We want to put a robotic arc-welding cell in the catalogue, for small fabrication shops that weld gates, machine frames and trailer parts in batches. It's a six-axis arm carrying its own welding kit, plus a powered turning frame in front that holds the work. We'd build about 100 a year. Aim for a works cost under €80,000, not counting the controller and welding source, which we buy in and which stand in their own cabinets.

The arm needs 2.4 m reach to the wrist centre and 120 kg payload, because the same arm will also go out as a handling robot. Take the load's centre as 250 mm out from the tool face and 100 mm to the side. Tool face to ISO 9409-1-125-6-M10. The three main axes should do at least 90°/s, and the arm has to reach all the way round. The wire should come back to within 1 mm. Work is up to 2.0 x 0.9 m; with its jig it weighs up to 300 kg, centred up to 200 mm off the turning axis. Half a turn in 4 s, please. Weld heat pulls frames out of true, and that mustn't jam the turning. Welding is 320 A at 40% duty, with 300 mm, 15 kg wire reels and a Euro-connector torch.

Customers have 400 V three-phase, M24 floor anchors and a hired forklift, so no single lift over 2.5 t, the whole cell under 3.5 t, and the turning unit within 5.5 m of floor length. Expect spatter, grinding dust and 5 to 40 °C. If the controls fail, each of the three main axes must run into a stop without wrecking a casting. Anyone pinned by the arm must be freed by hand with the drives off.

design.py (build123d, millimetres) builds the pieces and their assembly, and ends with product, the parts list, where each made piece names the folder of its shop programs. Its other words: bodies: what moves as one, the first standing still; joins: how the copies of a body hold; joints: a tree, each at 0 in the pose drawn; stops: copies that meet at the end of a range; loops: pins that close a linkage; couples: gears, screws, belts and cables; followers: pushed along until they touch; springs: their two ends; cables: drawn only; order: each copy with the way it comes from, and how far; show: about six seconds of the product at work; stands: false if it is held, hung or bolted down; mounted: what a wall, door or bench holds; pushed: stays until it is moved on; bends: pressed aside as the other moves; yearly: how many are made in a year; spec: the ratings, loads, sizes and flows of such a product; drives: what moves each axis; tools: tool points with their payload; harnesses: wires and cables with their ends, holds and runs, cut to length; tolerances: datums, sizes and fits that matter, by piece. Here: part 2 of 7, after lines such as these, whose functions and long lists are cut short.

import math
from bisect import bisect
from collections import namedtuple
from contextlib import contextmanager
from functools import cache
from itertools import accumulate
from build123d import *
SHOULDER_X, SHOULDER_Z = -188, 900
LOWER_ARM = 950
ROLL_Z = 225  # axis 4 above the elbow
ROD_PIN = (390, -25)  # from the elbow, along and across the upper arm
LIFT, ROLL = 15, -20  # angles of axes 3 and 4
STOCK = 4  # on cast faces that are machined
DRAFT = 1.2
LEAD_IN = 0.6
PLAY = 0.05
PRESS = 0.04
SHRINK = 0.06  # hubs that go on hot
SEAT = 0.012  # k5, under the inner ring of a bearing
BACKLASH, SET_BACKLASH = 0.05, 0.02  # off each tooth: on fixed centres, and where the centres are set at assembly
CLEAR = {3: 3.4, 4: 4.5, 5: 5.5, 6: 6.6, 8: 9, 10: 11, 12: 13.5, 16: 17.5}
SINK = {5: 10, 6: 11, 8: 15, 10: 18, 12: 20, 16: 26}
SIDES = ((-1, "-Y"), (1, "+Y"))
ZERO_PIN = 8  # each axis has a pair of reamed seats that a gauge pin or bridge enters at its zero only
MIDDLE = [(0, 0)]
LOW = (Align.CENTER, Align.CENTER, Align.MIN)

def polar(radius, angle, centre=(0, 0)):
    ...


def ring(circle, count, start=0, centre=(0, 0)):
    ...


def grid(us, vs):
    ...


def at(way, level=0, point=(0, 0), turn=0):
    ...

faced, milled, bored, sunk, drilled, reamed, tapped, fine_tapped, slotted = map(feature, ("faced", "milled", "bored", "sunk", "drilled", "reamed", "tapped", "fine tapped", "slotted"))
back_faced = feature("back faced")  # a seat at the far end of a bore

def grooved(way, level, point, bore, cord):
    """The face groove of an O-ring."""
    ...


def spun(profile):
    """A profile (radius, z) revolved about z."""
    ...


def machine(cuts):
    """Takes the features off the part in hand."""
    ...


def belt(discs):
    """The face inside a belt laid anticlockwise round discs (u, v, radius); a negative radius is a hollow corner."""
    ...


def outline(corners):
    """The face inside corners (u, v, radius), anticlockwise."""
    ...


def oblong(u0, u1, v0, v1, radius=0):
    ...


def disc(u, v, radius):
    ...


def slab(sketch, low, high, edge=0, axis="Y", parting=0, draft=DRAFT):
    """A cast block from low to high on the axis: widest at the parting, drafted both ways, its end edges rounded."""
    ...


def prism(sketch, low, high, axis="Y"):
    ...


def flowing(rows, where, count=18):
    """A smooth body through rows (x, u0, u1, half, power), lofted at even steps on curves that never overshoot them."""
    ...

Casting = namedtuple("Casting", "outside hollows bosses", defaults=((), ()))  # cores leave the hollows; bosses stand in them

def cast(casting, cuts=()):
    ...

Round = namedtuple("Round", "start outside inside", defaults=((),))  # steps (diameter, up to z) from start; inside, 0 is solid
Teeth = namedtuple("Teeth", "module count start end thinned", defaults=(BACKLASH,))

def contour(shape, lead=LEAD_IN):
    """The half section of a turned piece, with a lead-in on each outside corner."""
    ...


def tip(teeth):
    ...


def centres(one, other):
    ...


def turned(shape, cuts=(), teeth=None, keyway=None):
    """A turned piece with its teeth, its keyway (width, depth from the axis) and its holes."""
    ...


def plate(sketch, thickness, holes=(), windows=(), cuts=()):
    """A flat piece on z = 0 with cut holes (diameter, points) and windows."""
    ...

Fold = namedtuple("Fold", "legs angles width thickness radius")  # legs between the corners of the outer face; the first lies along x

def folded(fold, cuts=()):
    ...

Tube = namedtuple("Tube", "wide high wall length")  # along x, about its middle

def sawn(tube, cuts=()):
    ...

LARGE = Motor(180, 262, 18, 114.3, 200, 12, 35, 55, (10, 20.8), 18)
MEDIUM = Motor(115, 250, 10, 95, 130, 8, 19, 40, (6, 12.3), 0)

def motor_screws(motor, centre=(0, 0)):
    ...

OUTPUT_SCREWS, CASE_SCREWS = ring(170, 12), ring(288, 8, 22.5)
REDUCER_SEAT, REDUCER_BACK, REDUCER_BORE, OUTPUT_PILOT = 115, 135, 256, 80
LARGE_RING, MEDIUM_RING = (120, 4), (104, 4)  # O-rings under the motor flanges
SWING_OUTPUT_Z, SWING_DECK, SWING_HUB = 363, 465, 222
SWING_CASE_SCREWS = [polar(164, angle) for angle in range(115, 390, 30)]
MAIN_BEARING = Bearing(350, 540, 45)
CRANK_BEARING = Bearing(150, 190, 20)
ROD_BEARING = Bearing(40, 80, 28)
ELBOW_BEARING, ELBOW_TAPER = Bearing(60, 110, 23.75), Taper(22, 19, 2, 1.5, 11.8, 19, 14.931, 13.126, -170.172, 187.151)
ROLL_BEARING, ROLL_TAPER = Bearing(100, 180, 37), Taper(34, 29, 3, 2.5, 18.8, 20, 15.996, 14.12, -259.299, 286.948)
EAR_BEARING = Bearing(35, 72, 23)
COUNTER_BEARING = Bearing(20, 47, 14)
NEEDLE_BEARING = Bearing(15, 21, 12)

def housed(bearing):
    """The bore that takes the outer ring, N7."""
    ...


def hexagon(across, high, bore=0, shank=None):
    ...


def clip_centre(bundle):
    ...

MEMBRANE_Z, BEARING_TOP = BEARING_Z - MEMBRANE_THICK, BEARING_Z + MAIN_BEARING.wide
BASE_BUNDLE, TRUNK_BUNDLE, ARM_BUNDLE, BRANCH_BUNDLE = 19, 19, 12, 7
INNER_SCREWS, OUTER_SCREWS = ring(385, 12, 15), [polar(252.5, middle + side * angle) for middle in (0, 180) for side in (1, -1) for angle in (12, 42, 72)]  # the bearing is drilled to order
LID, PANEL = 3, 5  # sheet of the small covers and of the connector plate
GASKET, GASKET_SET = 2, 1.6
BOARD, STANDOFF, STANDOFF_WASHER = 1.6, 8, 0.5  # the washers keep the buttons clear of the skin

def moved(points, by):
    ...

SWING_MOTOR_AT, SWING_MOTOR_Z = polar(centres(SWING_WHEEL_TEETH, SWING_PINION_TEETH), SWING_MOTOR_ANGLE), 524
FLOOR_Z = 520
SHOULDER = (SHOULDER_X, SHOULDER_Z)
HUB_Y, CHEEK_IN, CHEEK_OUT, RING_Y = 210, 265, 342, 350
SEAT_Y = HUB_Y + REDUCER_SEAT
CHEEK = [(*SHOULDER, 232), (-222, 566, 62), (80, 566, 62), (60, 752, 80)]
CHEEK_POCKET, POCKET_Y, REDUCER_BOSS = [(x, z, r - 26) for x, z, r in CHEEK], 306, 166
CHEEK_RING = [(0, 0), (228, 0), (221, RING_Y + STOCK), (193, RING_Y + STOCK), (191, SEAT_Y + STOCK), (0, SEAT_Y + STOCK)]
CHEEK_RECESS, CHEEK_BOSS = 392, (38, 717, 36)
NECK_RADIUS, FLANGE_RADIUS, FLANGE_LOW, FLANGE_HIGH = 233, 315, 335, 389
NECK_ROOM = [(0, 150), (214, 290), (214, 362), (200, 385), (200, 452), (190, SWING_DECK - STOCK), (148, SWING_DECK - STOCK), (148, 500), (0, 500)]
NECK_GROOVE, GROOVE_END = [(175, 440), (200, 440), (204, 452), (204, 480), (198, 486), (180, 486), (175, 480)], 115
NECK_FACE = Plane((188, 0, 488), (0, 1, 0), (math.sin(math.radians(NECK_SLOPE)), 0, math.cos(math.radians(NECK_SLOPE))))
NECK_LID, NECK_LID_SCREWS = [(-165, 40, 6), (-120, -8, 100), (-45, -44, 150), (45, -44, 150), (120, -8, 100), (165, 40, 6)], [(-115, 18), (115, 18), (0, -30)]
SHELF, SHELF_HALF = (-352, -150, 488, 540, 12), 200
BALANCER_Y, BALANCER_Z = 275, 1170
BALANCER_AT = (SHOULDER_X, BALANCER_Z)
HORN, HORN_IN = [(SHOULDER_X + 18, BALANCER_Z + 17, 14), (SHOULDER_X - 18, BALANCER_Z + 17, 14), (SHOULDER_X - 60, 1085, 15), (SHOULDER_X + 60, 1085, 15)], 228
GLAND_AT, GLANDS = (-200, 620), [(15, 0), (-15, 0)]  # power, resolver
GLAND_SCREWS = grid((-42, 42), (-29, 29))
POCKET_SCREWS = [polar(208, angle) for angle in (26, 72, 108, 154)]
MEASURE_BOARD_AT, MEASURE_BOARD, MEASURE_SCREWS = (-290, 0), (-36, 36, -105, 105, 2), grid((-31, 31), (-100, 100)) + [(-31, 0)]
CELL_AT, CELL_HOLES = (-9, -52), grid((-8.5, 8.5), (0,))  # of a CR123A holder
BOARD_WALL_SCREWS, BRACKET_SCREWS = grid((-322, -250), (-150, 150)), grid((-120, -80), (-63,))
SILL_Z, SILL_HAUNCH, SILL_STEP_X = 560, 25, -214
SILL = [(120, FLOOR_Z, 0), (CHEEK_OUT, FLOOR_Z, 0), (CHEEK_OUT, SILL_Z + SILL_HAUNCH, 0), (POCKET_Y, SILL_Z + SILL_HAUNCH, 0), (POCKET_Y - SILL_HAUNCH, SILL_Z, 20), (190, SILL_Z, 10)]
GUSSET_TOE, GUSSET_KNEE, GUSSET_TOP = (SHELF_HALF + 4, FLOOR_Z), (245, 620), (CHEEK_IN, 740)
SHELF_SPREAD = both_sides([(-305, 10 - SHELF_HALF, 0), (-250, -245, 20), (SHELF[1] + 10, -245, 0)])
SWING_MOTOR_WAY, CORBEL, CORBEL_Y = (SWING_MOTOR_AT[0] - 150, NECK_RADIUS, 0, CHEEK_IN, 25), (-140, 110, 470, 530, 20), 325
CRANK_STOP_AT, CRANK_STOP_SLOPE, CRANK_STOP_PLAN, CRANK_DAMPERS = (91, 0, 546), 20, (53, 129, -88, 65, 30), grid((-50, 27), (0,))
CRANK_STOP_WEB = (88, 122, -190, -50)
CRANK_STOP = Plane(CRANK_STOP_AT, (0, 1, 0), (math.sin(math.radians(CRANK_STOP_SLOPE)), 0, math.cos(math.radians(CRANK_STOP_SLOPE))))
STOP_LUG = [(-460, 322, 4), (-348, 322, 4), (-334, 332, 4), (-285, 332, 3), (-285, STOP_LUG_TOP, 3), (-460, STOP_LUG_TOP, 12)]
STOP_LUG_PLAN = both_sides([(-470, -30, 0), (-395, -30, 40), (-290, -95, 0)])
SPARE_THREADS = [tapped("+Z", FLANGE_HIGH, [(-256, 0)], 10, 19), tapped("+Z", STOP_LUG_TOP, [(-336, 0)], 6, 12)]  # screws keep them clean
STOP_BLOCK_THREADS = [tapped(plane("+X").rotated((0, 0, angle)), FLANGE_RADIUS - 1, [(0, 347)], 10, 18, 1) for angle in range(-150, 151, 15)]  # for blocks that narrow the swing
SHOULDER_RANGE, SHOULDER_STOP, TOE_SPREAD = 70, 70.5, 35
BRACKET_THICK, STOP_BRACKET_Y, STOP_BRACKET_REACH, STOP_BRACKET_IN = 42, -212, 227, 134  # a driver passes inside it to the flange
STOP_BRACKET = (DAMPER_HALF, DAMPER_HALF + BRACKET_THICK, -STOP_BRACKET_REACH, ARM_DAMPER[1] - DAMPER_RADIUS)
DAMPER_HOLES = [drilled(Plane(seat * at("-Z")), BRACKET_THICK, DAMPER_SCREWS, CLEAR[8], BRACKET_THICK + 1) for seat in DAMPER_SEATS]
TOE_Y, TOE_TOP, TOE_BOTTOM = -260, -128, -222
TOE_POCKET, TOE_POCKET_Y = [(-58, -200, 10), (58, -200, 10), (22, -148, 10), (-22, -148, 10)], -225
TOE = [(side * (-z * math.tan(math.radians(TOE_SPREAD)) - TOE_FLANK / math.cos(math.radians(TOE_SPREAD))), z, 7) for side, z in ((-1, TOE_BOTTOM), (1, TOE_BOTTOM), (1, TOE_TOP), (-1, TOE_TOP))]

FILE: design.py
ARM_ZERO = (-36, 242)  # from axis 2
RECESS_THREADS, NECK_PAD = [polar(180, angle, SHOULDER) for angle in (0, -10, 180, 202, 252)], (-50, 50, 380, 402, 4)
PLUG_BRACKET_AT, PLUG_BRACKET_HOLES = (-217, -72), [(9, -11), (40, 19)]
SWING_MOTOR_GROOVE, SWING_PORT = grooved("+Z", SWING_MOTOR_Z, SWING_MOTOR_AT, *LARGE_RING), tapped("+Z", FLOOR_Z, [(70, -100)], 12, 25)
GLAND_THREADS = [tapped(way, side * CHEEK_OUT, moved(GLAND_SCREWS, GLAND_AT), 6, 39) for side, way in SIDES]
HORN_THREADS = [tapped(way, side * CHEEK_IN, [BALANCER_AT], 12, 42, STOCK) for side, way in SIDES]
SWING_CASE_HOLES = drilled("+Z", 488, SWING_CASE_SCREWS, CLEAR[10], 30, SILL_Z - 488)
FLANGE_HOLES, FLANGE_SCREW_Z = drilled("-Z", BEARING_TOP, OUTER_SCREWS, CLEAR[12], 34), 372
KEY_HOLES = sunk("+Z", FLOOR_Z, [(x, y) for x, y in sorted(OUTER_SCREWS) if x < 150], SINK[12], FLOOR_Z - CORBEL[2] + 4, SILL_Z - FLOOR_Z)
CRANK_DAMPER_THREADS = tapped(CRANK_STOP, 0, CRANK_DAMPERS, 12, 18)
TURRET_CUTS = [
    *GLAND_THREADS, *HORN_THREADS, SWING_CASE_HOLES, FLANGE_HOLES, KEY_HOLES, SWING_PORT, *STOP_BLOCK_THREADS, *SPARE_THREADS, *DAMPER_HOLES,
    milled("-Z", FLANGE_LOW, MIDDLE, 580, 0, STOCK),
    milled("-Z", FLANGE_LOW, MIDDLE, MAIN_BEARING.outside + 0.2, BEARING_TOP - FLANGE_LOW),
    milled("-Z", BEARING_TOP, MIDDLE, 462, 3),
    milled("-Z", SWING_DECK, MIDDLE, 352, 0, STOCK),
    bored("-Z", SWING_DECK, MIDDLE, 304, 34, lead=LEAD_IN),
    faced("+Z", SWING_MOTOR_Z, [SWING_MOTOR_AT], (190, 190), 0, STOCK + 1),
    bored("+Z", SWING_MOTOR_Z, [SWING_MOTOR_AT], LARGE.pilot, 5, lead=LEAD_IN),
    milled("+Z", SWING_MOTOR_Z - 5, [SWING_MOTOR_AT], 72, 50.5),
    SWING_MOTOR_GROOVE,
    bored("+Z", FLOOR_Z, MIDDLE, 80, 22, lead=LEAD_IN),
    sunk("+Z", FLANGE_SCREW_Z, sorted(OUTER_SCREWS), 19, 0, 24),
    sunk("+Z", 488, SWING_CASE_SCREWS, SINK[10], 0, SILL_Z - 488),
    tapped("+Z", SWING_MOTOR_Z, motor_screws(LARGE, SWING_MOTOR_AT), 12, 28),
    reamed("+Y", FLANGE_RADIUS - 1, [(0, 368)], ZERO_PIN, 12, 1),
    reamed("-Y", -CHEEK_IN, moved([ARM_ZERO], SHOULDER), ZERO_PIN, CHEEK_IN - HORN_IN + 1, 1),
    tapped("+Z", FLOOR_Z, BRACKET_SCREWS + moved(PLUG_BRACKET_HOLES, PLUG_BRACKET_AT), 6, 10),
    CRANK_DAMPER_THREADS,
    tapped("+Z", FLOOR_Z, BOARD_WALL_SCREWS, 6, 12),
    tapped(NECK_FACE, 0, NECK_LID_SCREWS, 6, 11),
    *(cut for side, way in SIDES for cut in (
        milled(way, side * RING_Y, [SHOULDER], 450, 0, STOCK),
        milled(way, side * RING_Y, [SHOULDER], CHEEK_RECESS, RING_Y - SEAT_Y - STOCK),
        milled(way, side * SEAT_Y, [SHOULDER], CHEEK_RECESS - 2, 0, STOCK),
        bored(way, side * SEAT_Y, [SHOULDER], REDUCER_BORE, SEAT_Y - CHEEK_IN + 1, lead=LEAD_IN),
        milled(way, side * CHEEK_IN, [BALANCER_AT], 80, 0, STOCK),
        bored(way, side * CHEEK_IN, [BALANCER_AT], 25, 15, lead=LEAD_IN),
        sunk(way, side * CHEEK_OUT, moved(GLANDS, GLAND_AT), 26, 38),
        tapped(way, side * SEAT_Y, moved(CASE_SCREWS, SHOULDER), 16, 30),
        tapped(way, side * SEAT_Y, RECESS_THREADS, 10, 10),
        tapped(way, side * RING_Y, moved(POCKET_SCREWS, SHOULDER), 12, 24))),
]


def sills():
    box_way = outline([(0, FLOOR_Z, 0), (*GUSSET_TOE, 0), (*GUSSET_KNEE, 0), (0, GUSSET_KNEE[1], 0)])
    gusset = outline([(*GUSSET_TOE, 0), (CHEEK_IN, FLOOR_Z, 0), (*GUSSET_TOP, 0), (*GUSSET_KNEE, 120)])
    with BuildPart() as sill:
        add(prism(outline(SILL), SHELF[0], NECK_RADIUS, "X"))
        add(prism(box_way, SHELF[0], SILL_STEP_X, "X"), mode=Mode.SUBTRACT)
        add(prism(gusset, -460, SILL_STEP_X, "X") - prism(belt(CHEEK_POCKET), 0, CHEEK_OUT))
        mirror(about=Plane.XZ)
        add(prism(belt(CHEEK), -CHEEK_OUT, CHEEK_OUT), mode=Mode.INTERSECT)
        add(prism(oblong(*SWING_MOTOR_WAY), FLOOR_Z, SILL_Z, "Z"), mode=Mode.SUBTRACT)
    return sill.part


@cache
def turret_casting():
    with BuildPart() as outside:
        with Locations((0, 0, FLANGE_LOW - 20)):
            Cylinder(FLANGE_RADIUS, 90, align=LOW)
        add(slab(oblong(-400, 400, FLANGE_LOW - STOCK, FLANGE_HIGH), -320, 320, draft=1), mode=Mode.INTERSECT)
        add(spun([(0, 360), (NECK_RADIUS + 8, 360), (NECK_RADIUS + 8, 384), (NECK_RADIUS, 396), (NECK_RADIUS, 514), (0, 514)]))
        add(slab(belt(CHEEK), -CHEEK_OUT, CHEEK_OUT, 6, draft=1))
        add(slab(oblong(*SHELF), -SHELF_HALF, SHELF_HALF, 5))
        add(slab(oblong(*CORBEL), 0, CORBEL_Y, 6))
        add(slab(oblong(*SHELF), -CHEEK_IN, CHEEK_IN) & prism(outline(SHELF_SPREAD), FLANGE_HIGH, FLOOR_Z, "Z"))
        add(slab(outline(STOP_LUG), -100, 100) & prism(outline(STOP_LUG_PLAN), 0, FLANGE_HIGH, "Z"))
        add(slab(oblong(*NECK_PAD), -NECK_RADIUS - 20, -200, parting=-200))
        add(slab(disc(*CHEEK_BOSS[:2], CHEEK_BOSS[2] + 7), -CHEEK_OUT - 3, CHEEK_OUT + 3))
        for side, way in SIDES:
            with Locations(at(way, side * (SEAT_Y + STOCK), SHOULDER)):
                Cylinder(200, 40, align=LOW, mode=Mode.SUBTRACT)
            add(at(way, 0, SHOULDER) * spun(CHEEK_RING))
    with BuildPart() as gap:
        add(prism(oblong(-460, 200, FLOOR_Z, 1240), -CHEEK_IN, CHEEK_IN))
        add(prism(belt(CHEEK_POCKET) - disc(*SHOULDER, REDUCER_BOSS), -POCKET_Y, POCKET_Y))
        add(sills(), mode=Mode.SUBTRACT)
        add(slab(disc(*SHOULDER, REDUCER_BORE / 2 + 1), -400, 400))
        add(NECK_FACE.location * prism(oblong(-200, 200, -70, 70), 0, 60, "Z"))
    with BuildPart() as neck:
        add(spun(NECK_GROOVE))
        split(bisect_by=Plane.YZ.offset(GROOVE_END), keep=Keep.BOTTOM)
        add(prism(oblong(10, 200, 0, 220), 430, 490, "Z"), mode=Mode.SUBTRACT)  # leaves a closed wall round the pinion
        add(spun(NECK_ROOM))
    horns = [prism(face, *sorted((side * HORN_IN, side * out))) for side, _ in SIDES for face, out in ((belt(HORN), CHEEK_IN + 1), (disc(*BALANCER_AT, 28), CHEEK_IN + STOCK))]
    pad = prism(Pos(*SWING_MOTOR_AT) * oblong(-90, 90, -90, 90, 15), 503, SWING_MOTOR_Z + STOCK, "Z")
    bracket = prism(Rot(0, 0, SHOULDER_STOP + TOE_SPREAD) * oblong(*STOP_BRACKET) & disc(0, 0, STOP_BRACKET_REACH) & oblong(STOP_BRACKET_IN, 300, 0, 300), -POCKET_Y - 1, STOP_BRACKET_Y)
    brackets = [Pos(SHOULDER_X, 0, SHOULDER_Z) * shape for shape in (bracket, bracket.mirror(Plane.YZ))]
    crank_seat = prism(oblong(*CRANK_STOP_PLAN) + oblong(*CRANK_STOP_WEB), 503, SILL_Z + 10, "Z").split(CRANK_STOP, Keep.BOTTOM)
    return Casting(outside.part, [gap.part, neck.part], [*horns, pad, crank_seat, *brackets])


def make_turret():
    return cast(turret_casting(), TURRET_CUTS)


def make_neck_lid():
    return plate(outline(NECK_LID), LID, [(CLEAR[6], NECK_LID_SCREWS)])


GLAND_PLATE, GLAND_THICK = (-53, 53, -40, 40, 10), 8
GLAND_PLATE_CUTS = [fine_tapped("+Z", GLAND_THICK, GLANDS[:1], 20, 12), fine_tapped("+Z", GLAND_THICK, GLANDS[1:], 12, 12)]


def make_gland_plate():
    return plate(oblong(*GLAND_PLATE), GLAND_THICK, [(CLEAR[6], GLAND_SCREWS)], cuts=GLAND_PLATE_CUTS)


# The measurement board lies in a tight box: a bent trough with two ends and a rim welded on all round, under a flat hood on a gasket.
# The hood comes off for the cell
BOX_FRONT, BOX_LONG, BOX_HALF, BOX_HIGH, BOX_SHEET, BOX_RIM = SHELF[0], 132, SHELF_HALF - 2, 92, 5, 17
BOARD_WALL = Fold((BOX_HIGH, BOX_LONG, BOX_HIGH), (90, 90), 2 * (BOX_HALF - BOX_SHEET), BOX_SHEET, 5)
BOX_PLAN, BOX_MOUTH = (0, BOX_LONG, -BOX_HALF, BOX_HALF, 2), (BOX_RIM, BOX_LONG - BOX_RIM, BOX_RIM - BOX_HALF, BOX_HALF - BOX_RIM, 8)
HOOD_SCREWS = grid((10, BOX_LONG - 10), [(BOX_HALF - 10) * k / 2 for k in range(-2, 3)])
BOARD_GLANDS, BOARD_GLAND_DROP = {"serial link": (12, -70), "resolvers 4-6": (20, -5), "resolvers 1-3": (20, 55)}, 15  # thread, y; under the rim
BOARD_WALL_HOLES = drilled("-X", BOX_HIGH - BOX_SHEET, [(y, x - BOX_FRONT) for x, y in BOARD_WALL_SCREWS], CLEAR[6], BOX_SHEET + 1)
BOARD_GLAND_THREADS = [fine_tapped("+Z", BOX_LONG, [(BOARD_GLAND_DROP, y)], size, 9) for size, y in BOARD_GLANDS.values()]
BOARD_WALL_CUTS = [BOARD_WALL_HOLES, *BOARD_GLAND_THREADS, tapped("+X", BOX_HIGH, [(y, x - BOX_FRONT) for x, y in moved(MEASURE_SCREWS, MEASURE_BOARD_AT)], 3, BOX_SHEET + 2)]
BOARD_RIM_CUTS = [tapped("+Z", BOX_SHEET, HOOD_SCREWS, 5, BOX_SHEET + 2)]
CABLE_BRACKET = Fold((45, 120), (90,), 70, 6, 6)
CABLE_BRACKET_CLIP = (0, 106)
CABLE_BRACKET_CUTS = [drilled("+Z", 6, grid((12,), (-20, 20)), CLEAR[6], 7), tapped("+X", 45, [CABLE_BRACKET_CLIP], 6, 9)]
PLUG_BRACKET = Fold((75, 205, 100), (90, 90), 84, 4, 4)  # the upper harness plugs in on it
ARM_POWER_THREAD, ARM_SIGNAL_THREAD, BULKHEAD_NUT, BULKHEAD_MOUTH, BULKHEAD_BACK = 40, 23, 5, 20, -60
PLUG_BRACKET_CUTS = [drilled("+Z", PLUG_BRACKET.thickness, PLUG_BRACKET_HOLES, CLEAR[6], 5),
                     *(drilled("+Z", PLUG_BRACKET.legs[1], [point], size + 0.5, 5) for point, size in zip(PLUG_BRACKET_HOLES, (ARM_POWER_THREAD, ARM_SIGNAL_THREAD)))]


def make_board_hood():
    return plate(oblong(*BOX_PLAN), LID, [(CLEAR[5], HOOD_SCREWS)])


def make_hood_gasket():
    return plate(oblong(*BOX_PLAN), GASKET, [(CLEAR[5], HOOD_SCREWS)], [oblong(*BOX_MOUTH)])


def make_board_rim():
    return plate(oblong(*BOX_PLAN), BOX_SHEET, windows=[oblong(*BOX_MOUTH)], cuts=BOARD_RIM_CUTS)


def make_hood_end():
    bend = BOARD_WALL.radius + BOX_SHEET
    return plate(outline([(0, 0, bend), (BOX_LONG, 0, bend), (BOX_LONG, BOX_HIGH, 0), (0, BOX_HIGH, 0)]), BOX_SHEET)


def make_board_wall():
    return folded(BOARD_WALL, BOARD_WALL_CUTS)


def make_cable_bracket():
    return folded(CABLE_BRACKET, CABLE_BRACKET_CUTS)


def make_plug_bracket():
    return folded(PLUG_BRACKET, PLUG_BRACKET_CUTS)


def bulkhead_socket(size):
    return turned(Round(BULKHEAD_BACK, [(size + 6, -PLUG_BRACKET.thickness), (size, BULKHEAD_MOUTH)], [(0, BULKHEAD_MOUTH - 2), (size - 4, BULKHEAD_MOUTH)]))


def bulkhead_nut(size):
    return hexagon(size + 4, BULKHEAD_NUT, size)


def make_arm_power_socket():
    return bulkhead_socket(ARM_POWER_THREAD)


def make_arm_power_nut():
    return bulkhead_nut(ARM_POWER_THREAD)


def make_arm_signal_socket():
    return bulkhead_socket(ARM_SIGNAL_THREAD)


def make_arm_signal_nut():
    return bulkhead_nut(ARM_SIGNAL_THREAD)


def make_measurement_board():
    return plate(oblong(*MEASURE_BOARD), BOARD, [(3.2, MEASURE_SCREWS + moved(CELL_HOLES, CELL_AT))])


PLATE_FACE, MOTOR_FACE = 168, 200  # from the reducer's output
MOTOR_PLATE = Round(REDUCER_BACK, [(330, PLATE_FACE), (238, MOTOR_FACE)], [(250, 140), (LARGE.pilot, MOTOR_FACE)])
MOTOR_PLATE_HOLES = drilled("+Z", PLATE_FACE - 17, CASE_SCREWS, CLEAR[16], 17)
PORT_RADIUS = 103
OIL_PORTS, MOTOR_GROOVE = tapped("+Z", MOTOR_FACE, [polar(PORT_RADIUS, angle) for angle in (90, 0, -90)], 12, 14), grooved("+Z", MOTOR_FACE, (0, 0), *LARGE_RING)
MOTOR_PLATE_CUTS = [sunk("+Z", PLATE_FACE, CASE_SCREWS, SINK[16], 17), MOTOR_PLATE_HOLES, tapped("+Z", MOTOR_FACE, motor_screws(LARGE), 12, 22),
                    OIL_PORTS, OIL_PORTS._replace(kind="drilled", size=8, depth=62), MOTOR_GROOVE, tapped("+Z", MOTOR_FACE, [polar(PORT_RADIUS, angle) for angle in (13, 103)], 6, 12)]


def make_motor_plate():
    return turned(MOTOR_PLATE, MOTOR_PLATE_CUTS)


FORK_POCKET, POCKET_AT, POCKET_THICK = Tube(160, 100, 10, 85), (156, 172), 12  # 7 kN on each rear pocket when the robot is lifted
POCKET_BRACKET = [(-204, 72, 8), (-160, 72, 8), (-125, 132, 40), (-60, 178, 80), (60, 178, 80), (125, 132, 40), (160, 72, 8), (204, 72, 8), (204, 226, 6), (-204, 226, 6)]


def make_pocket_bracket():
    return plate(outline(POCKET_BRACKET), POCKET_THICK, [(CLEAR[12], POCKET_SCREWS)])


def make_fork_pocket():
    return sawn(FORK_POCKET)


# ================================================================ lower arm, crank, rod and counterweight; origin on axis 2
ELBOW = (0, LOWER_ARM)
ALONG_Z = Plane((0, 0, 0), (0, 0, 1), (0, 1, 0))
ARM_ROWS = [(-30, -135, 135, 192, 6), (90, -172, 144, 196, 6), (220, -190, 128, 184, 6), (340, -172, 74, 160, 5), (560, -146, 66, 142, 5), (760, -116, 68, 150, 5), (950, -76, 72, 158, 6)]
ARM_ROOM = [(70, -140, 116, 160, 6), (220, -168, 106, 158, 6), (340, -152, 54, 140, 5), (560, -128, 48, 124, 5), (760, -98, 48, 128, 5), (850, -80, 48, 122, 5)]
HUB_RADIUS, LEG_IN, EAR_RADIUS, EAR_IN, EAR_Y = 152, 125, 82, 104, 165
LEG_GAP, CRANK_WAY = (-250, 210, -260, 165, 30), [(-45, 100, 10), (230, 100, 10), (230, 400, 10), (105, 400, 10), (10, 215, 30)]
EAR_GAP, TAIL_WAY = (-160, 150, 850, 1080, 20), [(80, 470, 10), (150, 470, 10), (150, 900, 10), (-6, 900, 10), (26, 600, 60)]
ARM_WEBS = [([(-8, 218, 0), (150, 218, 0), (150, 420, 0), (95, 420, 10)], 94), ([(66, 460, 0), (150, 460, 0), (150, 900, 0), (-22, 900, 0), (11, 595, 60)], 107), ([(-130, 830, 0), (90, 830, 0), (90, 900, 0), (-130, 900, 0)], 140)]
ARM_OUTLET, HUB_POCKET, HUB_POCKET_Y = (-84, -22, -60, 60, 20), 126, 158
ELBOW_SEAT_Y, CRANK_SEAT_Y = 115, 164
CRANK_SEAT = CRANK_BEARING.outside + 0.02  # H7 and 1 deeper than the ring, which floats: the two reducers place arm and crank
ARM_BRIDGES = [(-85, -45, 212, 165), (-68, 0, 800, 135)]  # x, y, z, half span
TIE_WEB = 8
ARM_LUG = (72, 634, 22)
ARM_PAD, ARM_PAD_Y = [(-158, 170, 12), (-62, 170, 12), (-62, 278, 12), (-158, 232, 12)], -186
ARM_EARTH = Plane((-174, 0, LEG_GAP[3]), (1, 0, 0), (0, 0, -1)).location * Rot(DRAFT, 0, 0) * Pos(0, 45, 0)  # between the legs
ELBOW_ZERO = (0, 66)
LOWER_ARM_CUTS = [
    tapped(Plane(ARM_EARTH), 0, MIDDLE, 6, 12),
    reamed("-Y", -180, [ARM_ZERO], ZERO_PIN, 12, 1),
    reamed("-Y", -EAR_Y, moved([ELBOW_ZERO], ELBOW), ZERO_PIN, EAR_Y - EAR_IN + 1),
    milled("-Y", -HUB_Y, MIDDLE, 244, 0, STOCK),
    bored("-Y", -HUB_Y, MIDDLE, OUTPUT_PILOT, 5, lead=LEAD_IN),
    tapped("-Y", -HUB_Y, OUTPUT_SCREWS, 16, 28),
    milled("+Y", CRANK_SEAT_Y + CRANK_BEARING.wide, MIDDLE, 222, 0, 20),
    bored("+Y", CRANK_SEAT_Y + CRANK_BEARING.wide, MIDDLE, CRANK_SEAT, CRANK_BEARING.wide + 1, lead=LEAD_IN),
    *(cut for side, way in SIDES for cut in (
        milled(way, side * EAR_Y, [ELBOW], 150, 0, STOCK),
        bored(way, side * EAR_Y, [ELBOW], housed(ELBOW_BEARING), EAR_Y - ELBOW_SEAT_Y, lead=LEAD_IN),
        bored(way, side * ELBOW_SEAT_Y, [ELBOW], 80, 12, lead=LEAD_IN))),
]


def tie_web(half, middle):
    """A web across a hollow link, with two slots for the strap that holds the harness."""
    return plate(oblong(-half, half, -22, 22), TIE_WEB, windows=[Pos(middle + 14 * side, 0) * oblong(-6, 6, -9, 9, 3) for side, _ in SIDES])


@cache
def lower_arm_casting():
    with BuildPart() as outside:
        add(flowing(ARM_ROWS, ALONG_Z))
        add(slab(disc(0, 0, HUB_RADIUS), -202, 202, 10))
        add(slab(disc(0, 0, 122), -HUB_Y - STOCK, 0))
        add(slab(disc(*ELBOW, EAR_RADIUS), -162, 162, 5))
        add(slab(disc(*ELBOW, 75), -EAR_Y - STOCK, EAR_Y + STOCK))
        add(slab(disc(*ARM_LUG), -150, 150, 5))
        add(slab(outline(TOE), TOE_Y, 0))
        add(slab(outline(ARM_PAD), ARM_PAD_Y, 0, 4))
    with BuildPart() as legs:
        add(slab(oblong(*LEG_GAP), -LEG_IN, LEG_IN, 15))
        add(slab(outline(CRANK_WAY), -78, 78, 5))
        add(slab(disc(0, 0, HUB_POCKET), -HUB_POCKET_Y, HUB_POCKET_Y, 8))
        add(slab(disc(0, 0, 90), 0, 260))
        add(slab(outline(TOE_POCKET), TOE_POCKET_Y, 0, 4))
    with BuildPart() as ears:
        add(slab(oblong(*EAR_GAP), -EAR_IN, EAR_IN, 10))
        add(slab(outline(TAIL_WAY), -92, 92, 5))
        add(slab(disc(*ELBOW, 38), -210, 210))
    with BuildPart() as room:
        add(flowing(ARM_ROOM, ALONG_Z))
        for corners, half in ARM_WEBS:
            add(prism(outline(corners), -half, half), mode=Mode.SUBTRACT)
        add(prism(oblong(*ARM_OUTLET), 790, 880, "Z"))
    return Casting(outside.part, [legs.part, ears.part, room.part], [at("+X", x, (0, z)) * tie_web(half, y) for x, y, z, half in ARM_BRIDGES])


def make_lower_arm():
    return cast(lower_arm_casting(), LOWER_ARM_CUTS)


CRANK_PIN = polar(math.hypot(*ROD_PIN), math.degrees(math.atan2(ROD_PIN[1], ROD_PIN[0])) - LIFT)
CRANK_HUB_Y, CRANK_WEB_Y, CRANK_HALF, CRANK_PARTING, CRANK_END = 120, 34, 70, 45, 497
FORK_HALF, FORK_SEAT, FORK_PAD = 38, 35, 56  # the forks are cored, and the pads in them are faced
PIN_HALF, PIN_RECESS = 66, 48
PIN_END = 54  # washer and screw head lie within the crank's far face, which passes close by the motor of axis 1
PIN_SEATS = list(zip(SIDES, (PIN_HALF, PIN_END)))
CRANK_WEB = [(0, 0, 80), (330, -195, 22), (330, -76, 22)]
CRANK_FORK = [(245, -24, 15), (245, -186, 15), (331, -221, 60), (485, -238, 8), (485, -94, 8)]
CRANK_FLANGE, WEIGHT_NECK_HALF = (470, CRANK_END + STOCK, -241, -92, 6), 110
CRANK_RIB = [(408, -146, 4), (480, -190, 4), (480, -124, 4)]
ROD_WAY = [(180, 20, 10), (180, -50, 10), (335, -188, 40), (400, -188, 30), (468, -192, 15), (500, -162, 15), (760, -136, 10), (760, 20, 10)]
WEIGHT_SCREWS, SHAFT_SCREWS = grid((-90, 90), (-122, -208)), ring(110, 8, 22.5)
CRANK_BACK, SHAFT_DOWELS = 474, ring(116, 4, 45)
CRANK_THREADS = tapped("+Y", CRANK_HUB_Y, SHAFT_SCREWS, 16, 32)
CRANK_DOWEL_HOLES = reamed("+Y", CRANK_HUB_Y, SHAFT_DOWELS, 12.03, 18)  # oversize reamer: the shaft's four dowels slide in
CRANK_CUTS = [
    milled("+Y", CRANK_HUB_Y, MIDDLE, 172, 0, STOCK),
    bored("+Y", CRANK_HUB_Y, MIDDLE, 70, 10, lead=LEAD_IN),
    CRANK_THREADS,
    CRANK_DOWEL_HOLES,
    *(milled(way, side * CRANK_HALF, [CRANK_PIN], PIN_RECESS, CRANK_HALF - seat) for (side, way), seat in PIN_SEATS),
    sunk("+Y", PIN_END, [CRANK_PIN], 39.5, PIN_HALF + PIN_END + 3),
    bored("+Y", PIN_END, [CRANK_PIN], 40, PIN_HALF + PIN_END + 1, lead=LEAD_IN),
    *(back_faced(way, -side * FORK_SEAT, [CRANK_PIN], FORK_PAD + 6, 0, STOCK) for side, way in SIDES),
    faced("+X", CRANK_END, [(0, -167)], (240, 170), 0, STOCK + 1),
    drilled("+X", CRANK_END, WEIGHT_SCREWS, CLEAR[16], 24),
    *(slotted(way, side * (CRANK_HALF + 1), [(CRANK_BACK - 10, -167)], (20, 190), 0, WEIGHT_NECK_HALF - CRANK_HALF - 1) for side, way in SIDES),
]


def fork_pads(pin):
    return [prism(disc(*pin, FORK_PAD / 2), *sorted((side * (FORK_SEAT - 3), side * (FORK_HALF + 5)))) for side, _ in SIDES]


@cache
def crank_casting():
    with BuildPart() as outside:
        add(slab(disc(0, 0, 84), CRANK_WEB_Y - 1, CRANK_HUB_Y + STOCK, 4, parting=CRANK_PARTING))
        add(slab(belt(CRANK_WEB), CRANK_WEB_Y, CRANK_HALF, 6, parting=CRANK_PARTING))
        add(slab(outline(CRANK_FORK), -CRANK_HALF, CRANK_HALF, 5, parting=CRANK_PARTING))
        for side, _ in SIDES:
            add(slab(outline(CRANK_RIB), *sorted((side * (CRANK_HALF - 1), side * (CRANK_HALF + 6))), 2, parting=side * (CRANK_HALF - 1), draft=5))
        add(slab(oblong(*CRANK_FLANGE), -WEIGHT_NECK_HALF, WEIGHT_NECK_HALF, 3, parting=CRANK_PARTING, draft=1))
    return Casting(outside.part, [slab(outline(ROD_WAY), -FORK_HALF, FORK_HALF, 4), slab(disc(0, 0, 31), -30, 170, parting=CRANK_PARTING)], fork_pads(CRANK_PIN))


def make_crank():
    return cast(crank_casting(), CRANK_CUTS)


WEIGHT_SIDE, WEIGHT_HALF = [(440, -257, 18), (476, -388, 18), (900, -226, 25), (922, -124, 25)], 330
WEIGHT_CORNER = [(800, 335, 0), (935, 95, 0), (1000, 335, 0)]
WEIGHT_POCKET = [(500, -420, 10), (700, -340, 10), (668, -235, 25), (540, -262, 10), (500, -262, 5)]
WEIGHT_NECK = [(CRANK_END - STOCK, -96, 6), (CRANK_END - STOCK, -262, 6), (684, -230, 6), (682, -138, 10)]
WEIGHT_NOTCH, NOTCH_HALF = [(380, -440, 10), (590, -440, 10), (545, -290, 30), (CRANK_END - 12, -236, 10), (CRANK_END - 12, -60, 10), (380, -60, 10)], 165
COUNTERWEIGHT_CUTS = [faced("-X", CRANK_END, [(0, -172)], (250, 180), 0, 13), tapped("-X", CRANK_END, WEIGHT_SCREWS, 16, 42)]


@cache
def counterweight_casting():
    with BuildPart() as outside:
        add(slab(outline(WEIGHT_SIDE), -WEIGHT_HALF, WEIGHT_HALF, 12, draft=1.6))
        corner = prism(outline(WEIGHT_CORNER), -400, 0, "Z")
        add([corner, corner.mirror(Plane.XZ)], mode=Mode.SUBTRACT)
        fillet(outside.edges(Select.NEW), 8)
        add(slab(outline(WEIGHT_NECK), -WEIGHT_NECK_HALF, WEIGHT_NECK_HALF, 3))
    return Casting(outside.part, [slab(outline(WEIGHT_NOTCH), -NOTCH_HALF, NOTCH_HALF, 5), slab(outline(ROD_WAY), -FORK_HALF, FORK_HALF, 4), slab(outline(WEIGHT_POCKET), -55, 55, 4)])


def make_counterweight():
    return cast(counterweight_casting(), COUNTERWEIGHT_CUTS)


CRANK_SHAFT = Round(CRANK_HUB_Y - 8, [(70 - PLAY, CRANK_HUB_Y), (149, CRANK_SEAT_Y), (CRANK_BEARING.bore + SEAT, 184), (162, 186), (210, HUB_Y)], [(40, HUB_Y - 5), (OUTPUT_PILOT, HUB_Y)])
CRANK_SHAFT_HOLES = drilled("+Z", HUB_Y - 17, SHAFT_SCREWS, CLEAR[16], 74)
CRANK_SHAFT_CUTS = [sunk("+Z", HUB_Y, SHAFT_SCREWS, SINK[16], 17), CRANK_SHAFT_HOLES, tapped("+Z", HUB_Y, OUTPUT_SCREWS, 16, 30), reamed("-Z", CRANK_HUB_Y, SHAFT_DOWELS, 12, 17)]


def make_crank_shaft():
    return turned(CRANK_SHAFT, CRANK_SHAFT_CUTS)


ROD_HALF, ROD_EYE, ROD_SHANK, ROD_FLUTE = 30, 50, 31, (-19, 19, 95, LOWER_ARM - 115, 12)
ROD_SIDE = [(0, 0, ROD_EYE), (ROD_SHANK + 200, 130, -200), (ROD_SHANK + 200, LOWER_ARM - 150, -200), (*ELBOW, ROD_EYE), (-ROD_SHANK - 200, LOWER_ARM - 150, -200), (-ROD_SHANK - 200, 130, -200)]
ROD_EYES, ROD_BOSS = [(0, 0), ELBOW], [(-7, 64, 9), (10, 84, 9)]
ROD_CUTS = [milled("+Y", ROD_HALF, ROD_EYES, 104, 0, STOCK), bored("+Y", ROD_HALF, ROD_EYES, housed(ROD_BEARING), ROD_HALF + ROD_BEARING.wide / 2, lead=LEAD_IN)]
ROD_PIN_SHAPE = Round(-CRANK_HALF, [(PIN_RECESS - 1, -PIN_HALF), (ROD_BEARING.bore + SEAT, PIN_END)])
ROD_PIN_CUTS = [tapped("+Z", PIN_END, MIDDLE, 12, 26)]
ROD_SPACER = Round(ROD_BEARING.wide / 2, [(50, ROD_HALF + 0.5), (88, FORK_SEAT - 1.5), (FORK_PAD - 2, FORK_SEAT - PLAY)], [(40.2, FORK_SEAT - PLAY)])  # its flange keeps the rod on its bearing


@cache
def rod_casting():
    with BuildPart() as outside:
        add(slab(belt(ROD_SIDE), -ROD_HALF + 1, ROD_HALF - 1, 4))
        add(slab(belt(ROD_BOSS), -ROD_HALF - 3, 0, 3))
        for eye in ROD_EYES:
            add(slab(disc(*eye, ROD_EYE - 2), 0, ROD_HALF + STOCK))
        for side, _ in SIDES:
            add(slab(oblong(*ROD_FLUTE), *sorted((side * 14, side * ROD_HALF)), 4, parting=side * ROD_HALF, draft=15), mode=Mode.SUBTRACT)
    return Casting(outside.part, [slab(disc(*eye, 35), -70, 70) for eye in ROD_EYES])


def make_parallel_rod():
    return cast(rod_casting(), ROD_CUTS)


def make_rod_pin():
    return turned(ROD_PIN_SHAPE, ROD_PIN_CUTS)


def make_rod_spacer():
    return turned(ROD_SPACER)


# ================================================================ elbow shafts and balancers; origin on the elbow
LUG_IN, LUG_SEAT, LUG_Y = 50, 53, 100
ELBOW_WASHER = Round(0, [(72, 14)], [(CLEAR[16], 14)])  # bears the bolt's 70 kN across the bore
ELBOW_NUT_Y = ELBOW_SEAT_Y + ELBOW_BEARING.wide
EAR_FACE_Y = BALANCER_Y - EAR_BEARING.wide / 2
SHAFT_END_Y = EAR_FACE_Y + EAR_BEARING.wide
ELBOW_THREAD = (55, 2, 141, 154)  # diameter, pitch, from, to
ELBOW_SHAFT = Round(LUG_SEAT + 0.5, [(50 + PRESS, LUG_Y), (ELBOW_BEARING.bore + SEAT, 137), (52, 141), (55, 154), (45, EAR_FACE_Y), (EAR_BEARING.bore + SEAT, SHAFT_END_Y - 0.5)])
ELBOW_SHAFT_CUTS = [tapped("+Z", SHAFT_END_Y - 0.5, MIDDLE, 12, 26), tapped("-Z", ELBOW_SHAFT.start, MIDDLE, 16, 29)]
CYLINDER, CYLINDER_WALL, CYLINDER_BORE, CYLINDER_TOP, CYLINDER_END, CAP_THICK = 200, 12, 176.6, -92, -602, 20
CAP_SCREWS = ring(188, 8, 22.5)

CYLINDER_CUTS = [tapped("+Z", CYLINDER_TOP, CAP_SCREWS, 6, 18)]
TOP_CAP = Round(CYLINDER_TOP - 4, [(CYLINDER_BORE - 0.6, CYLINDER_TOP), (CYLINDER, CYLINDER_TOP + CAP_THICK)])
TOP_CAP_CUTS = [drilled("+Z", CYLINDER_TOP + CAP_THICK, CAP_SCREWS, CLEAR[6], CAP_THICK + 1),
                tapped("+Z", CYLINDER_TOP + CAP_THICK, ring(120, 2, 45), 10, 28)]  # jack screws hold the spring while the balancer is hung or taken off
SPRING_SEAT, SPRING_TOP, PISTON_Z, PISTON_ROD, PISTON_ROD_END = CYLINDER_END + 2, -120, -140, 35, -628
# Steps centre the outer spring at both ends. The inner one sits on these steps, over a spigot of the piston and a long guide
# that leaves too little of it free to buckle
SPRING_STEP, STEP_HIGH, GUIDE_OUTSIDE, GUIDE_BORE, GUIDE_LONG = 141, 8, 110, 90, 188
INNER_SEAT, INNER_TOP, PISTON_TOP = SPRING_SEAT + STEP_HIGH, SPRING_TOP - STEP_HIGH, SPRING_TOP + CAP_THICK
END_CAP = Round(CYLINDER_END - CAP_THICK, [(CYLINDER, CYLINDER_END), (CYLINDER_BORE - 0.6, SPRING_SEAT), (GUIDE_BORE - 0.3, INNER_SEAT)], [(39, INNER_SEAT)])
END_CAP_CUTS = [drilled("+Z", INNER_SEAT, [(34, 0)], 6, 31)]  # breather
SPRING_GUIDE = Round(0, [(SPRING_STEP, STEP_HIGH), (GUIDE_OUTSIDE, GUIDE_LONG)], [(GUIDE_BORE, GUIDE_LONG)])
GUIDE_LEAD = 2  # the coils slide onto it
PISTON = Round(PISTON_Z, [(GUIDE_OUTSIDE + 1, INNER_TOP), (SPRING_STEP, SPRING_TOP), (CYLINDER_BORE - 0.4, PISTON_TOP)], [(CLEAR[16], PISTON_TOP - 17), (SINK[16], PISTON_TOP)])
PISTON_CUTS = [drilled("+Z", PISTON_TOP, ring(70, 2), 8, PISTON_TOP - PISTON_Z + 1)]
PISTON_ROD_CUTS = [tapped("+Z", PISTON_Z, MIDDLE, 16, 36), tapped("-Z", PISTON_ROD_END, MIDDLE, 24, 46)]
# Two springs of opposite hand, one inside the other, drawn in by the piston rod's thread: 5.3 kN with the arm upright, 9.7 kN at 70 degrees.
# Their wire works between 430 and 790 MPa, and neither goes solid when the arm runs into its buffer
Spring = namedtuple("Spring", "wire outer coils free seat top")
OUTER_SPRING, INNER_SPRING = Spring(15, 172, 10.5, 740, SPRING_SEAT, SPRING_TOP), Spring(12, 136, 13.5, 724, INNER_SEAT, INNER_TOP)
EAR, EAR_THICK = [(-65, CYLINDER_TOP + CAP_THICK, 0), (65, CYLINDER_TOP + CAP_THICK, 0), (0, 0, 52)], 25
EAR_CUTS = [bored("+Z", EAR_THICK, MIDDLE, housed(EAR_BEARING), EAR_BEARING.wide, lead=LEAD_IN)]
EYE_RADIUS, EYE_BALL, EYE_WIDE, EYE_SHOULDER = 31, 20, 20, PISTON_ROD_END + SHOULDER_Z + LOWER_ARM - BALANCER_Z
BALANCER_PIN = Round(CHEEK_IN - 14, [(25 - 0.02, CHEEK_IN + EYE_WIDE), (33, CHEEK_IN + EYE_WIDE + 3), (56, CHEEK_IN + EYE_WIDE + 12)], [(13, CHEEK_IN + EYE_WIDE + 4), (20, CHEEK_IN + EYE_WIDE + 12)])


def make_elbow_shaft():
    return turned(ELBOW_SHAFT, ELBOW_SHAFT_CUTS)


def make_elbow_washer():
    return turned(ELBOW_WASHER)


def make_balancer_tube():
    with BuildPart() as tube:
        add(spun(contour(Round(CYLINDER_END, [(CYLINDER, CYLINDER_TOP)], [(CYLINDER_BORE, CYLINDER_TOP)]), 0)))
        machine(CYLINDER_CUTS)
    return tube.part


def make_balancer_top_cap():
    return turned(TOP_CAP, TOP_CAP_CUTS)


def make_balancer_end_cap():
    return turned(END_CAP, END_CAP_CUTS)


def make_balancer_ear():
    return plate(belt(EAR), EAR_THICK, [(64, MIDDLE)], cuts=EAR_CUTS)


def make_piston():
    return turned(PISTON, PISTON_CUTS)


def make_piston_rod():
    with BuildPart() as rod:
        add(prism(disc(0, 0, PISTON_ROD / 2), PISTON_ROD_END, PISTON_Z, "Z"))
        machine(PISTON_ROD_CUTS)
    return rod.part


def make_spring_guide():
    return spun(contour(SPRING_GUIDE, GUIDE_LEAD))


def coiled(spring):
    fitted = spring.top - spring.seat
    return spun(contour(Round(0, [(spring.outer, fitted)], [(spring.outer - 2 * spring.wire, fitted)]), 0))


def make_balancer_spring():
    return coiled(OUTER_SPRING)


def make_inner_balancer_spring():
    return coiled(INNER_SPRING)


def make_rod_end():
    with BuildPart() as eye:
        add(prism(belt([(0, 0, EYE_RADIUS), (14, EYE_SHOULDER, 0), (-14, EYE_SHOULDER, 0)]), -8, 8))
        add(prism(disc(0, 0, 12), EYE_SHOULDER, EYE_SHOULDER + 40, "Z"))
        Sphere(EYE_BALL + PLAY, rotation=(90, 0, 0), mode=Mode.SUBTRACT)
    return eye.part


def make_rod_end_ball():
    with BuildPart() as ball:
        Sphere(EYE_BALL, rotation=(90, 0, 0))
        Box(50, EYE_WIDE, 50, mode=Mode.INTERSECT)
        Cylinder(12.5, EYE_WIDE, rotation=(90, 0, 0), mode=Mode.SUBTRACT)
    return ball.part


def make_balancer_pin():
    return turned(BALANCER_PIN)


# ================================================================ elbow housing and axis 4; origin on the elbow, x to the rear
ROLL_AT = (0, ROLL_Z)
HOUSING_FRONT, HOUSING_REAR, FRONT_SEAT = -150, 180, -73
REAR_SEAT = HOUSING_REAR - ROLL_BEARING.wide
BARREL = [(0, -170), (129, -170), (135, -100), (135, 145), (142, 160), (142, 200), (0, 200)]
BARREL_ROOM = [(0, -300), (84, -220), (84, -62), (116, -54), (116, 124), (84, 132), (84, 250), (0, 330)]
LUGS = [(0, 0, 68), (108, 70, 32), (130, 190, 30), (-85, 190, 30)]
TAIL_SIDE, TAIL_HALF = [(20, -40, 10), (130, -24, 100), (325, -44, 8), (342, -72, 10), (446, -72, 12), (446, 18, 15), (476, 40, 8), (476, 79, 6), (172, 79, 8), (150, 150, 10), (20, 150, 10)], 78
TAIL_CLAMP, TAIL_THREAD = (346, 442, -68, 22, 8), (328, 2)
TAIL_RIB, TAIL_RIB_Y = [(196, 30, 8), (222, -29, 15), (336, -40, 12), (360, 30, 8)], TAIL_HALF + 4
TAIL_SEAMS = [((412, 12), (76, 6)), ((436, -52), (28, 6))]  # middle, size
TAIL_SLOT = (-160, 530, -120, 86, 10)
LID_AT, LID_Y, LID_PAD = (-55, 215), 140, (-56, 56, -60, 60, 12)
LID_SCREWS, SIGHT_HOLE = grid((-44, 44), (-48, 48)), (24, 0)
LEG_X, LEG_Y, LEG_SCREW_Z = (-131, 135), 145, (195, 255)
# The gear case swings on a dowel in the upper corner of a flange on the far side; an eccentric bush in the lower corner moves it
CASE_FLANGE, CASE_FLANGE_Y, CASE_FLANGE_HALF = 150, 138, 130
CASE_PIVOT, BUSH_AT = ((120, ROLL_Z + side * 106) for side in (1, -1))
BUSH_SEAT, BUSH_SEAT_X, BUSH_HEAD = 20, CASE_FLANGE + 5, 25
GEAR_CASE_SCREWS = [polar(130, angle, ROLL_AT) for angle in (75, 105, 165, 195, 255, 285)] + grid((100,), (ROLL_Z - 118, ROLL_Z + 118))
HOUSING_CLIP = (130, -clip_centre(ARM_BUNDLE)[0])
LUG_POCKET = (-150, 108, -110, 96, 12)
ELBOW_HOUSING_CUTS = [
    milled("-X", HOUSING_FRONT, [ROLL_AT], 276, 0, STOCK + 1),
    bored("-X", HOUSING_FRONT, [ROLL_AT], 220, 15, lead=LEAD_IN),
    milled("-X", HOUSING_FRONT + 15, [ROLL_AT], 200, 30),
    bored("-X", HOUSING_FRONT + 45, [ROLL_AT], housed(ROLL_BEARING), FRONT_SEAT - HOUSING_FRONT - 45, lead=LEAD_IN),
    milled("+X", HOUSING_REAR, [ROLL_AT], 288, 0, STOCK + 1),
    bored("+X", HOUSING_REAR, [ROLL_AT], housed(ROLL_BEARING), ROLL_BEARING.wide, lead=LEAD_IN),
    faced("+X", HOUSING_REAR, [(101, ROLL_Z)], (94, 2 * CASE_FLANGE_HALF + 4), 0, STOCK + 1),
    tapped("+X", HOUSING_REAR, GEAR_CASE_SCREWS, 8, 16),
    reamed("+X", HOUSING_REAR, [CASE_PIVOT], 10, 13),
    reamed("+X", HOUSING_REAR, [BUSH_AT], BUSH_SEAT, HOUSING_REAR - CASE_FLANGE),
    back_faced("-X", BUSH_SEAT_X, [BUSH_AT], BUSH_HEAD + 1, 0, STOCK),
    milled("-Y", -LID_Y, moved([SIGHT_HOLE], LID_AT), 40, 30),
    tapped("-Y", -LID_Y, moved(LID_SCREWS, LID_AT), 6, 12),
    tapped("-Z", TAIL_SLOT[3], [HOUSING_CLIP], 6, 13, 1),
    reamed("-Y", 4 - LUG_Y, [ELBOW_ZERO], ZERO_PIN, 12),
    reamed("-Z", LUG_POCKET[3], [(-120, 0)], ZERO_PIN, 12),
    *(cut for (side, way), seat in PIN_SEATS for cut in (
        milled(way, side * (TAIL_HALF + 8), [ROD_PIN], PIN_RECESS, TAIL_HALF + 8 - seat),
        bored(way, side * seat, [ROD_PIN], 40, seat - FORK_SEAT + STOCK, lead=LEAD_IN),
        back_faced(way, -side * FORK_SEAT, [ROD_PIN], FORK_PAD + 6, 0, STOCK),
        *(slotted(way, side * (TAIL_HALF + 8), [middle], size, 3) for middle, size in TAIL_SEAMS),
        tapped(way, side * TAIL_RIB_Y, [TAIL_THREAD], 8, 14),
        milled(way, side * LUG_Y, MIDDLE, 104, 0, STOCK),
        bored(way, side * LUG_Y, MIDDLE, 50, LUG_Y - LUG_IN + 2, lead=LEAD_IN),
        back_faced(way, -side * LUG_SEAT, MIDDLE, ELBOW_WASHER.outside[0][0] + 4, 0, STOCK),
        tapped(way, side * LEG_Y, grid(LEG_X, LEG_SCREW_Z), 8, 15))),
]


@cache
def elbow_housing_casting():
    with BuildPart() as outside:
        add(at("+X", 0, ROLL_AT) * spun(BARREL))
        add(slab(oblong(CASE_FLANGE, BARREL[-1][1], ROLL_Z - CASE_FLANGE_HALF, ROLL_Z + CASE_FLANGE_HALF, 8), 0, CASE_FLANGE_Y, 4, draft=1))
        add(slab(oblong(HOUSING_FRONT - STOCK, HOUSING_REAR + STOCK, 0, 400), -160, 160, draft=1), mode=Mode.INTERSECT)
        add(slab(belt(LUGS), -LUG_Y + 4, LUG_Y - 4, 8))
        add(slab(outline(TAIL_RIB), -TAIL_RIB_Y, TAIL_RIB_Y, 3))
        add(slab(disc(0, 0, 50), -LUG_Y - STOCK, LUG_Y + STOCK))
        add(slab(outline(TAIL_SIDE), -TAIL_HALF, TAIL_HALF, 5))
        add(slab(oblong(*TAIL_CLAMP), -TAIL_HALF - 8, TAIL_HALF + 8, 3))
        add(slab(Pos(*LID_AT) * oblong(-59, 59, -63, 63, 15), -LID_Y, 0))
        for x in LEG_X:
            add(slab(oblong(x - 17, x + 17, LEG_SCREW_Z[0] - 18, LEG_SCREW_Z[1] + 18, 12), -LEG_Y, LEG_Y))
    return Casting(outside.part, [at("+X", 0, ROLL_AT) * spun(BARREL_ROOM), prism(oblong(*TAIL_SLOT), -FORK_HALF, FORK_HALF), prism(oblong(*LUG_POCKET), -LUG_IN, LUG_IN)], fork_pads(ROD_PIN))


def make_elbow_housing():
    return cast(elbow_housing_casting(), ELBOW_HOUSING_CUTS)


def make_housing_lid():
    return plate(oblong(*LID_PAD), LID, [(CLEAR[6], LID_SCREWS)])


def make_lid_gasket():
    return plate(oblong(*LID_PAD), GASKET, [(CLEAR[6], LID_SCREWS), (40, [SIGHT_HOLE])])


# Two spur stages, 71.5 to 1, with 1.8 minutes of play in all. Case and cover are dowelled together and carry the countershaft, which so stays parallel.
# The closed case is swung by its eccentric bush, with a spanner from outside, until the last mesh has 0.04 at its tightest place
# (0.02 for 10 degrees of the bush); then its screws are tightened
ROLL_GEAR_TEETH, COUNTER_TEETH = Teeth(2, 110, 205, 245, SET_BACKLASH), Teeth(2, 17, 203, 247, SET_BACKLASH)
ROLL_WHEEL_TEETH, ROLL_PINION_TEETH = Teeth(1, 199, 265, 283), Teeth(1, 18, 263, 285)
COUNTER_AT = (centres(ROLL_GEAR_TEETH, COUNTER_TEETH), ROLL_Z)
BUSH_NOSE, BUSH_NOSE_LONG, BUSH_THROW, BUSH_FLATS, BUSH_HEAD_HIGH = 14, 6, 0.3, 22, 8
BUSH_GRIP = HOUSING_REAR - BUSH_SEAT_X
ECCENTRIC_BUSH = Round(-BUSH_GRIP - BUSH_NOSE_LONG, [(BUSH_NOSE + 2, 0.5 - BUSH_GRIP), (BUSH_SEAT - 0.03, 0), (BUSH_HEAD, BUSH_HEAD_HIGH)], [(CLEAR[8], BUSH_HEAD_HIGH)])
BUSH_CAM = (BUSH_THROW, 0, (BUSH_NOSE - 0.03) / 2)
ECCENTRIC_BUSH_CUTS = [slotted("+Z", BUSH_HEAD_HIGH, [(0, side * (BUSH_FLATS / 2 + 5)) for side, _ in SIDES], (26, 10), BUSH_HEAD_HIGH - 2)]
ROLL_MOTOR_AT = (COUNTER_AT[0] + centres(ROLL_WHEEL_TEETH, ROLL_PINION_TEETH), ROLL_Z)
CASE_FLOOR, CASE_RIM, COVER_THICK = 200, 288, 20
COVER_BACK = CASE_RIM + COVER_THICK
TUBE_SCREWS = ring(152, 8, 22.5)
# The roll gear goes on hot: the fit carries 2,000 N m at the least, and the key backs it. A spacer between the cones, ground to length,
# sets the bearings' preload, so the nut is drawn fully tight on the whole stack; a tab washer locks it
TUBE_THREAD, GEAR_SEAT = (90, 2, 244, 263), 95
TUBE_SHAFT = Round(HOUSING_FRONT - 5, [(100 - PLAY, HOUSING_FRONT), (190, -130), (125, FRONT_SEAT - ROLL_BEARING.wide), (ROLL_BEARING.bore + SEAT, 178), (GEAR_SEAT + SHRINK, 240),
                                       (87, TUBE_THREAD[2]), (TUBE_THREAD[0], TUBE_THREAD[3])], [(60, TUBE_THREAD[3] - 8), (62, TUBE_THREAD[3])])
CONE_SETBACK = ROLL_BEARING.wide - ROLL_TAPER.cone
ROLL_SPACER = Round(FRONT_SEAT - CONE_SETBACK, [(115, REAR_SEAT + CONE_SETBACK)], [(101, REAR_SEAT + CONE_SETBACK)])
TAB_WASHER, TAB_RIM, TAB_WIDE, TAB_ROOT = Round(0, [(108, 1.75)], [(90.2, 1.75)]), 126, 10, 41.5  # MB18, DIN 5406
TUBE_SHAFT_HOLES = drilled("+Z", -130, TUBE_SCREWS, CLEAR[12], 21)
ROLL_KEY, WHEEL_KEY, BEND_KEY, SPINDLE_KEY = (25, 14, 56), (6, 6, 16), (8, 7, 70), (16, 10, 56)


def keyseat(key, radius, z):
    wide, high, long = key
    return slotted("+X", radius - round(0.62 * high), [(0, z)], (wide - PRESS, long), 0, high)  # P9


TUBE_SHAFT_CUTS = [keyseat(ROLL_KEY, GEAR_SEAT / 2, 210), slotted("+X", TAB_ROOT - 0.5, [(0, TUBE_THREAD[3] - 6)], (TAB_WIDE + 0.2, 34), 0, 7), drilled("-Z", HOUSING_FRONT, TUBE_SCREWS, CLEAR[12], 21)]
ROLL_GEAR, ROLL_GEAR_KEYWAY = Round(HOUSING_REAR, [(130, 205), (tip(ROLL_GEAR_TEETH), 245)], [(GEAR_SEAT, 245)]), (ROLL_KEY[0], 52.9)
COUNTERSHAFT = Round(CASE_FLOOR - 13, [(COUNTER_BEARING.bore + SEAT, CASE_FLOOR), (26, 203), (tip(COUNTER_TEETH), 247), (28, 265), (25, CASE_RIM), (COUNTER_BEARING.bore + SEAT, CASE_RIM + 13)])
COUNTERSHAFT_CUTS = [keyseat(WHEEL_KEY, 12.5, 275)]
ROLL_WHEEL, ROLL_WHEEL_KEYWAY = Round(265, [(tip(ROLL_WHEEL_TEETH), 283)], [(25 - PRESS, 283)]), (6, 15.3)  # goes on hot
# The pinion goes hot onto the motor's keyed shaft; its far end runs in a needle bearing in the cover, which takes the tooth load
ROLL_PINION = Round(191, [(36, 230), (NEEDLE_BEARING.bore + 0.4, 263), (tip(ROLL_PINION_TEETH), 285), (NEEDLE_BEARING.bore - 0.01, CASE_RIM + 13)], [(MEDIUM.shaft - PRESS / 2, 225), (0, CASE_RIM + 13)])
ROLL_PINION_KEYWAY_END = HOUSING_REAR + MEDIUM.reach - 1
GUIDE_TUBE = Round(235, [(45, CASE_RIM), (46 + PRESS, COVER_BACK), (54, COVER_BACK + 3)], [(40, COVER_BACK + 3)])
GUIDE_LINER = Round(GUIDE_TUBE.start - 6, [(39, CASE_RIM), (40 + 2 * PRESS, COVER_BACK + 3), (54, COVER_BACK + 8)], [(34, COVER_BACK + 8)])  # keeps the harness off the steel


def make_tube_shaft():
    return turned(TUBE_SHAFT, TUBE_SHAFT_CUTS)


def make_roll_gear():
    return turned(ROLL_GEAR, teeth=ROLL_GEAR_TEETH, keyway=ROLL_GEAR_KEYWAY)


def make_countershaft():
    return turned(COUNTERSHAFT, COUNTERSHAFT_CUTS, COUNTER_TEETH)


def make_roll_wheel():
    return turned(ROLL_WHEEL, teeth=ROLL_WHEEL_TEETH, keyway=ROLL_WHEEL_KEYWAY)


def make_roll_pinion():
    wide, high = MEDIUM.key
    with BuildPart() as pinion:
        add(turned(ROLL_PINION, teeth=ROLL_PINION_TEETH))
        add(prism(oblong(0, high, -wide / 2, wide / 2), ROLL_PINION.start, ROLL_PINION_KEYWAY_END, "Z"), mode=Mode.SUBTRACT, clean=False)
    return pinion.part


def make_eccentric_bush():
    with BuildPart() as bush:
        add(turned(ECCENTRIC_BUSH, ECCENTRIC_BUSH_CUTS))
        add(prism(disc(0, 0, BUSH_SEAT) - disc(*BUSH_CAM), ECCENTRIC_BUSH.start, ECCENTRIC_BUSH.outside[0][1], "Z"), mode=Mode.SUBTRACT)
    return bush.part


def make_roll_spacer():
    return turned(ROLL_SPACER)


def make_guide_liner():
    return turned(GUIDE_LINER)


def make_guide_tube():
    return turned(GUIDE_TUBE)


GEAR_CASE = [(*ROLL_AT, 142), (COUNTER_AT[0] + 10, ROLL_Z - 1, 124), (*ROLL_MOTOR_AT, 84), (COUNTER_AT[0] + 10, ROLL_Z + 1, 124)]
GEAR_ROOM = [(y, z, r - 21) for y, z, r in GEAR_CASE]
COVER_SCREWS = [polar(130, angle, ROLL_AT) for angle in (90, 150, 210, 270)] + [polar(114, angle, GEAR_CASE[1][:1] + (ROLL_Z,)) for angle in (-75, 75)] + [polar(72, angle, ROLL_MOTOR_AT) for angle in (-30, 30)]
COVER_DOWELS = [polar(130, 120, ROLL_AT), polar(72, 0, ROLL_MOTOR_AT)]
HOUSING_GROOVE, ROLL_MOTOR_GROOVE = grooved("-X", HOUSING_REAR, ROLL_AT, 235, 4), grooved("-X", HOUSING_REAR, ROLL_MOTOR_AT, *MEDIUM_RING)
DOME_SCREWS, BRANCH_CLIP = ring(252, 4, 45, ROLL_AT), (190, 155)
CASE_RIB = (*polar(140, 140, ROLL_AT), 6)
BUSH_SLOT = BUSH_NOSE_LONG + 1
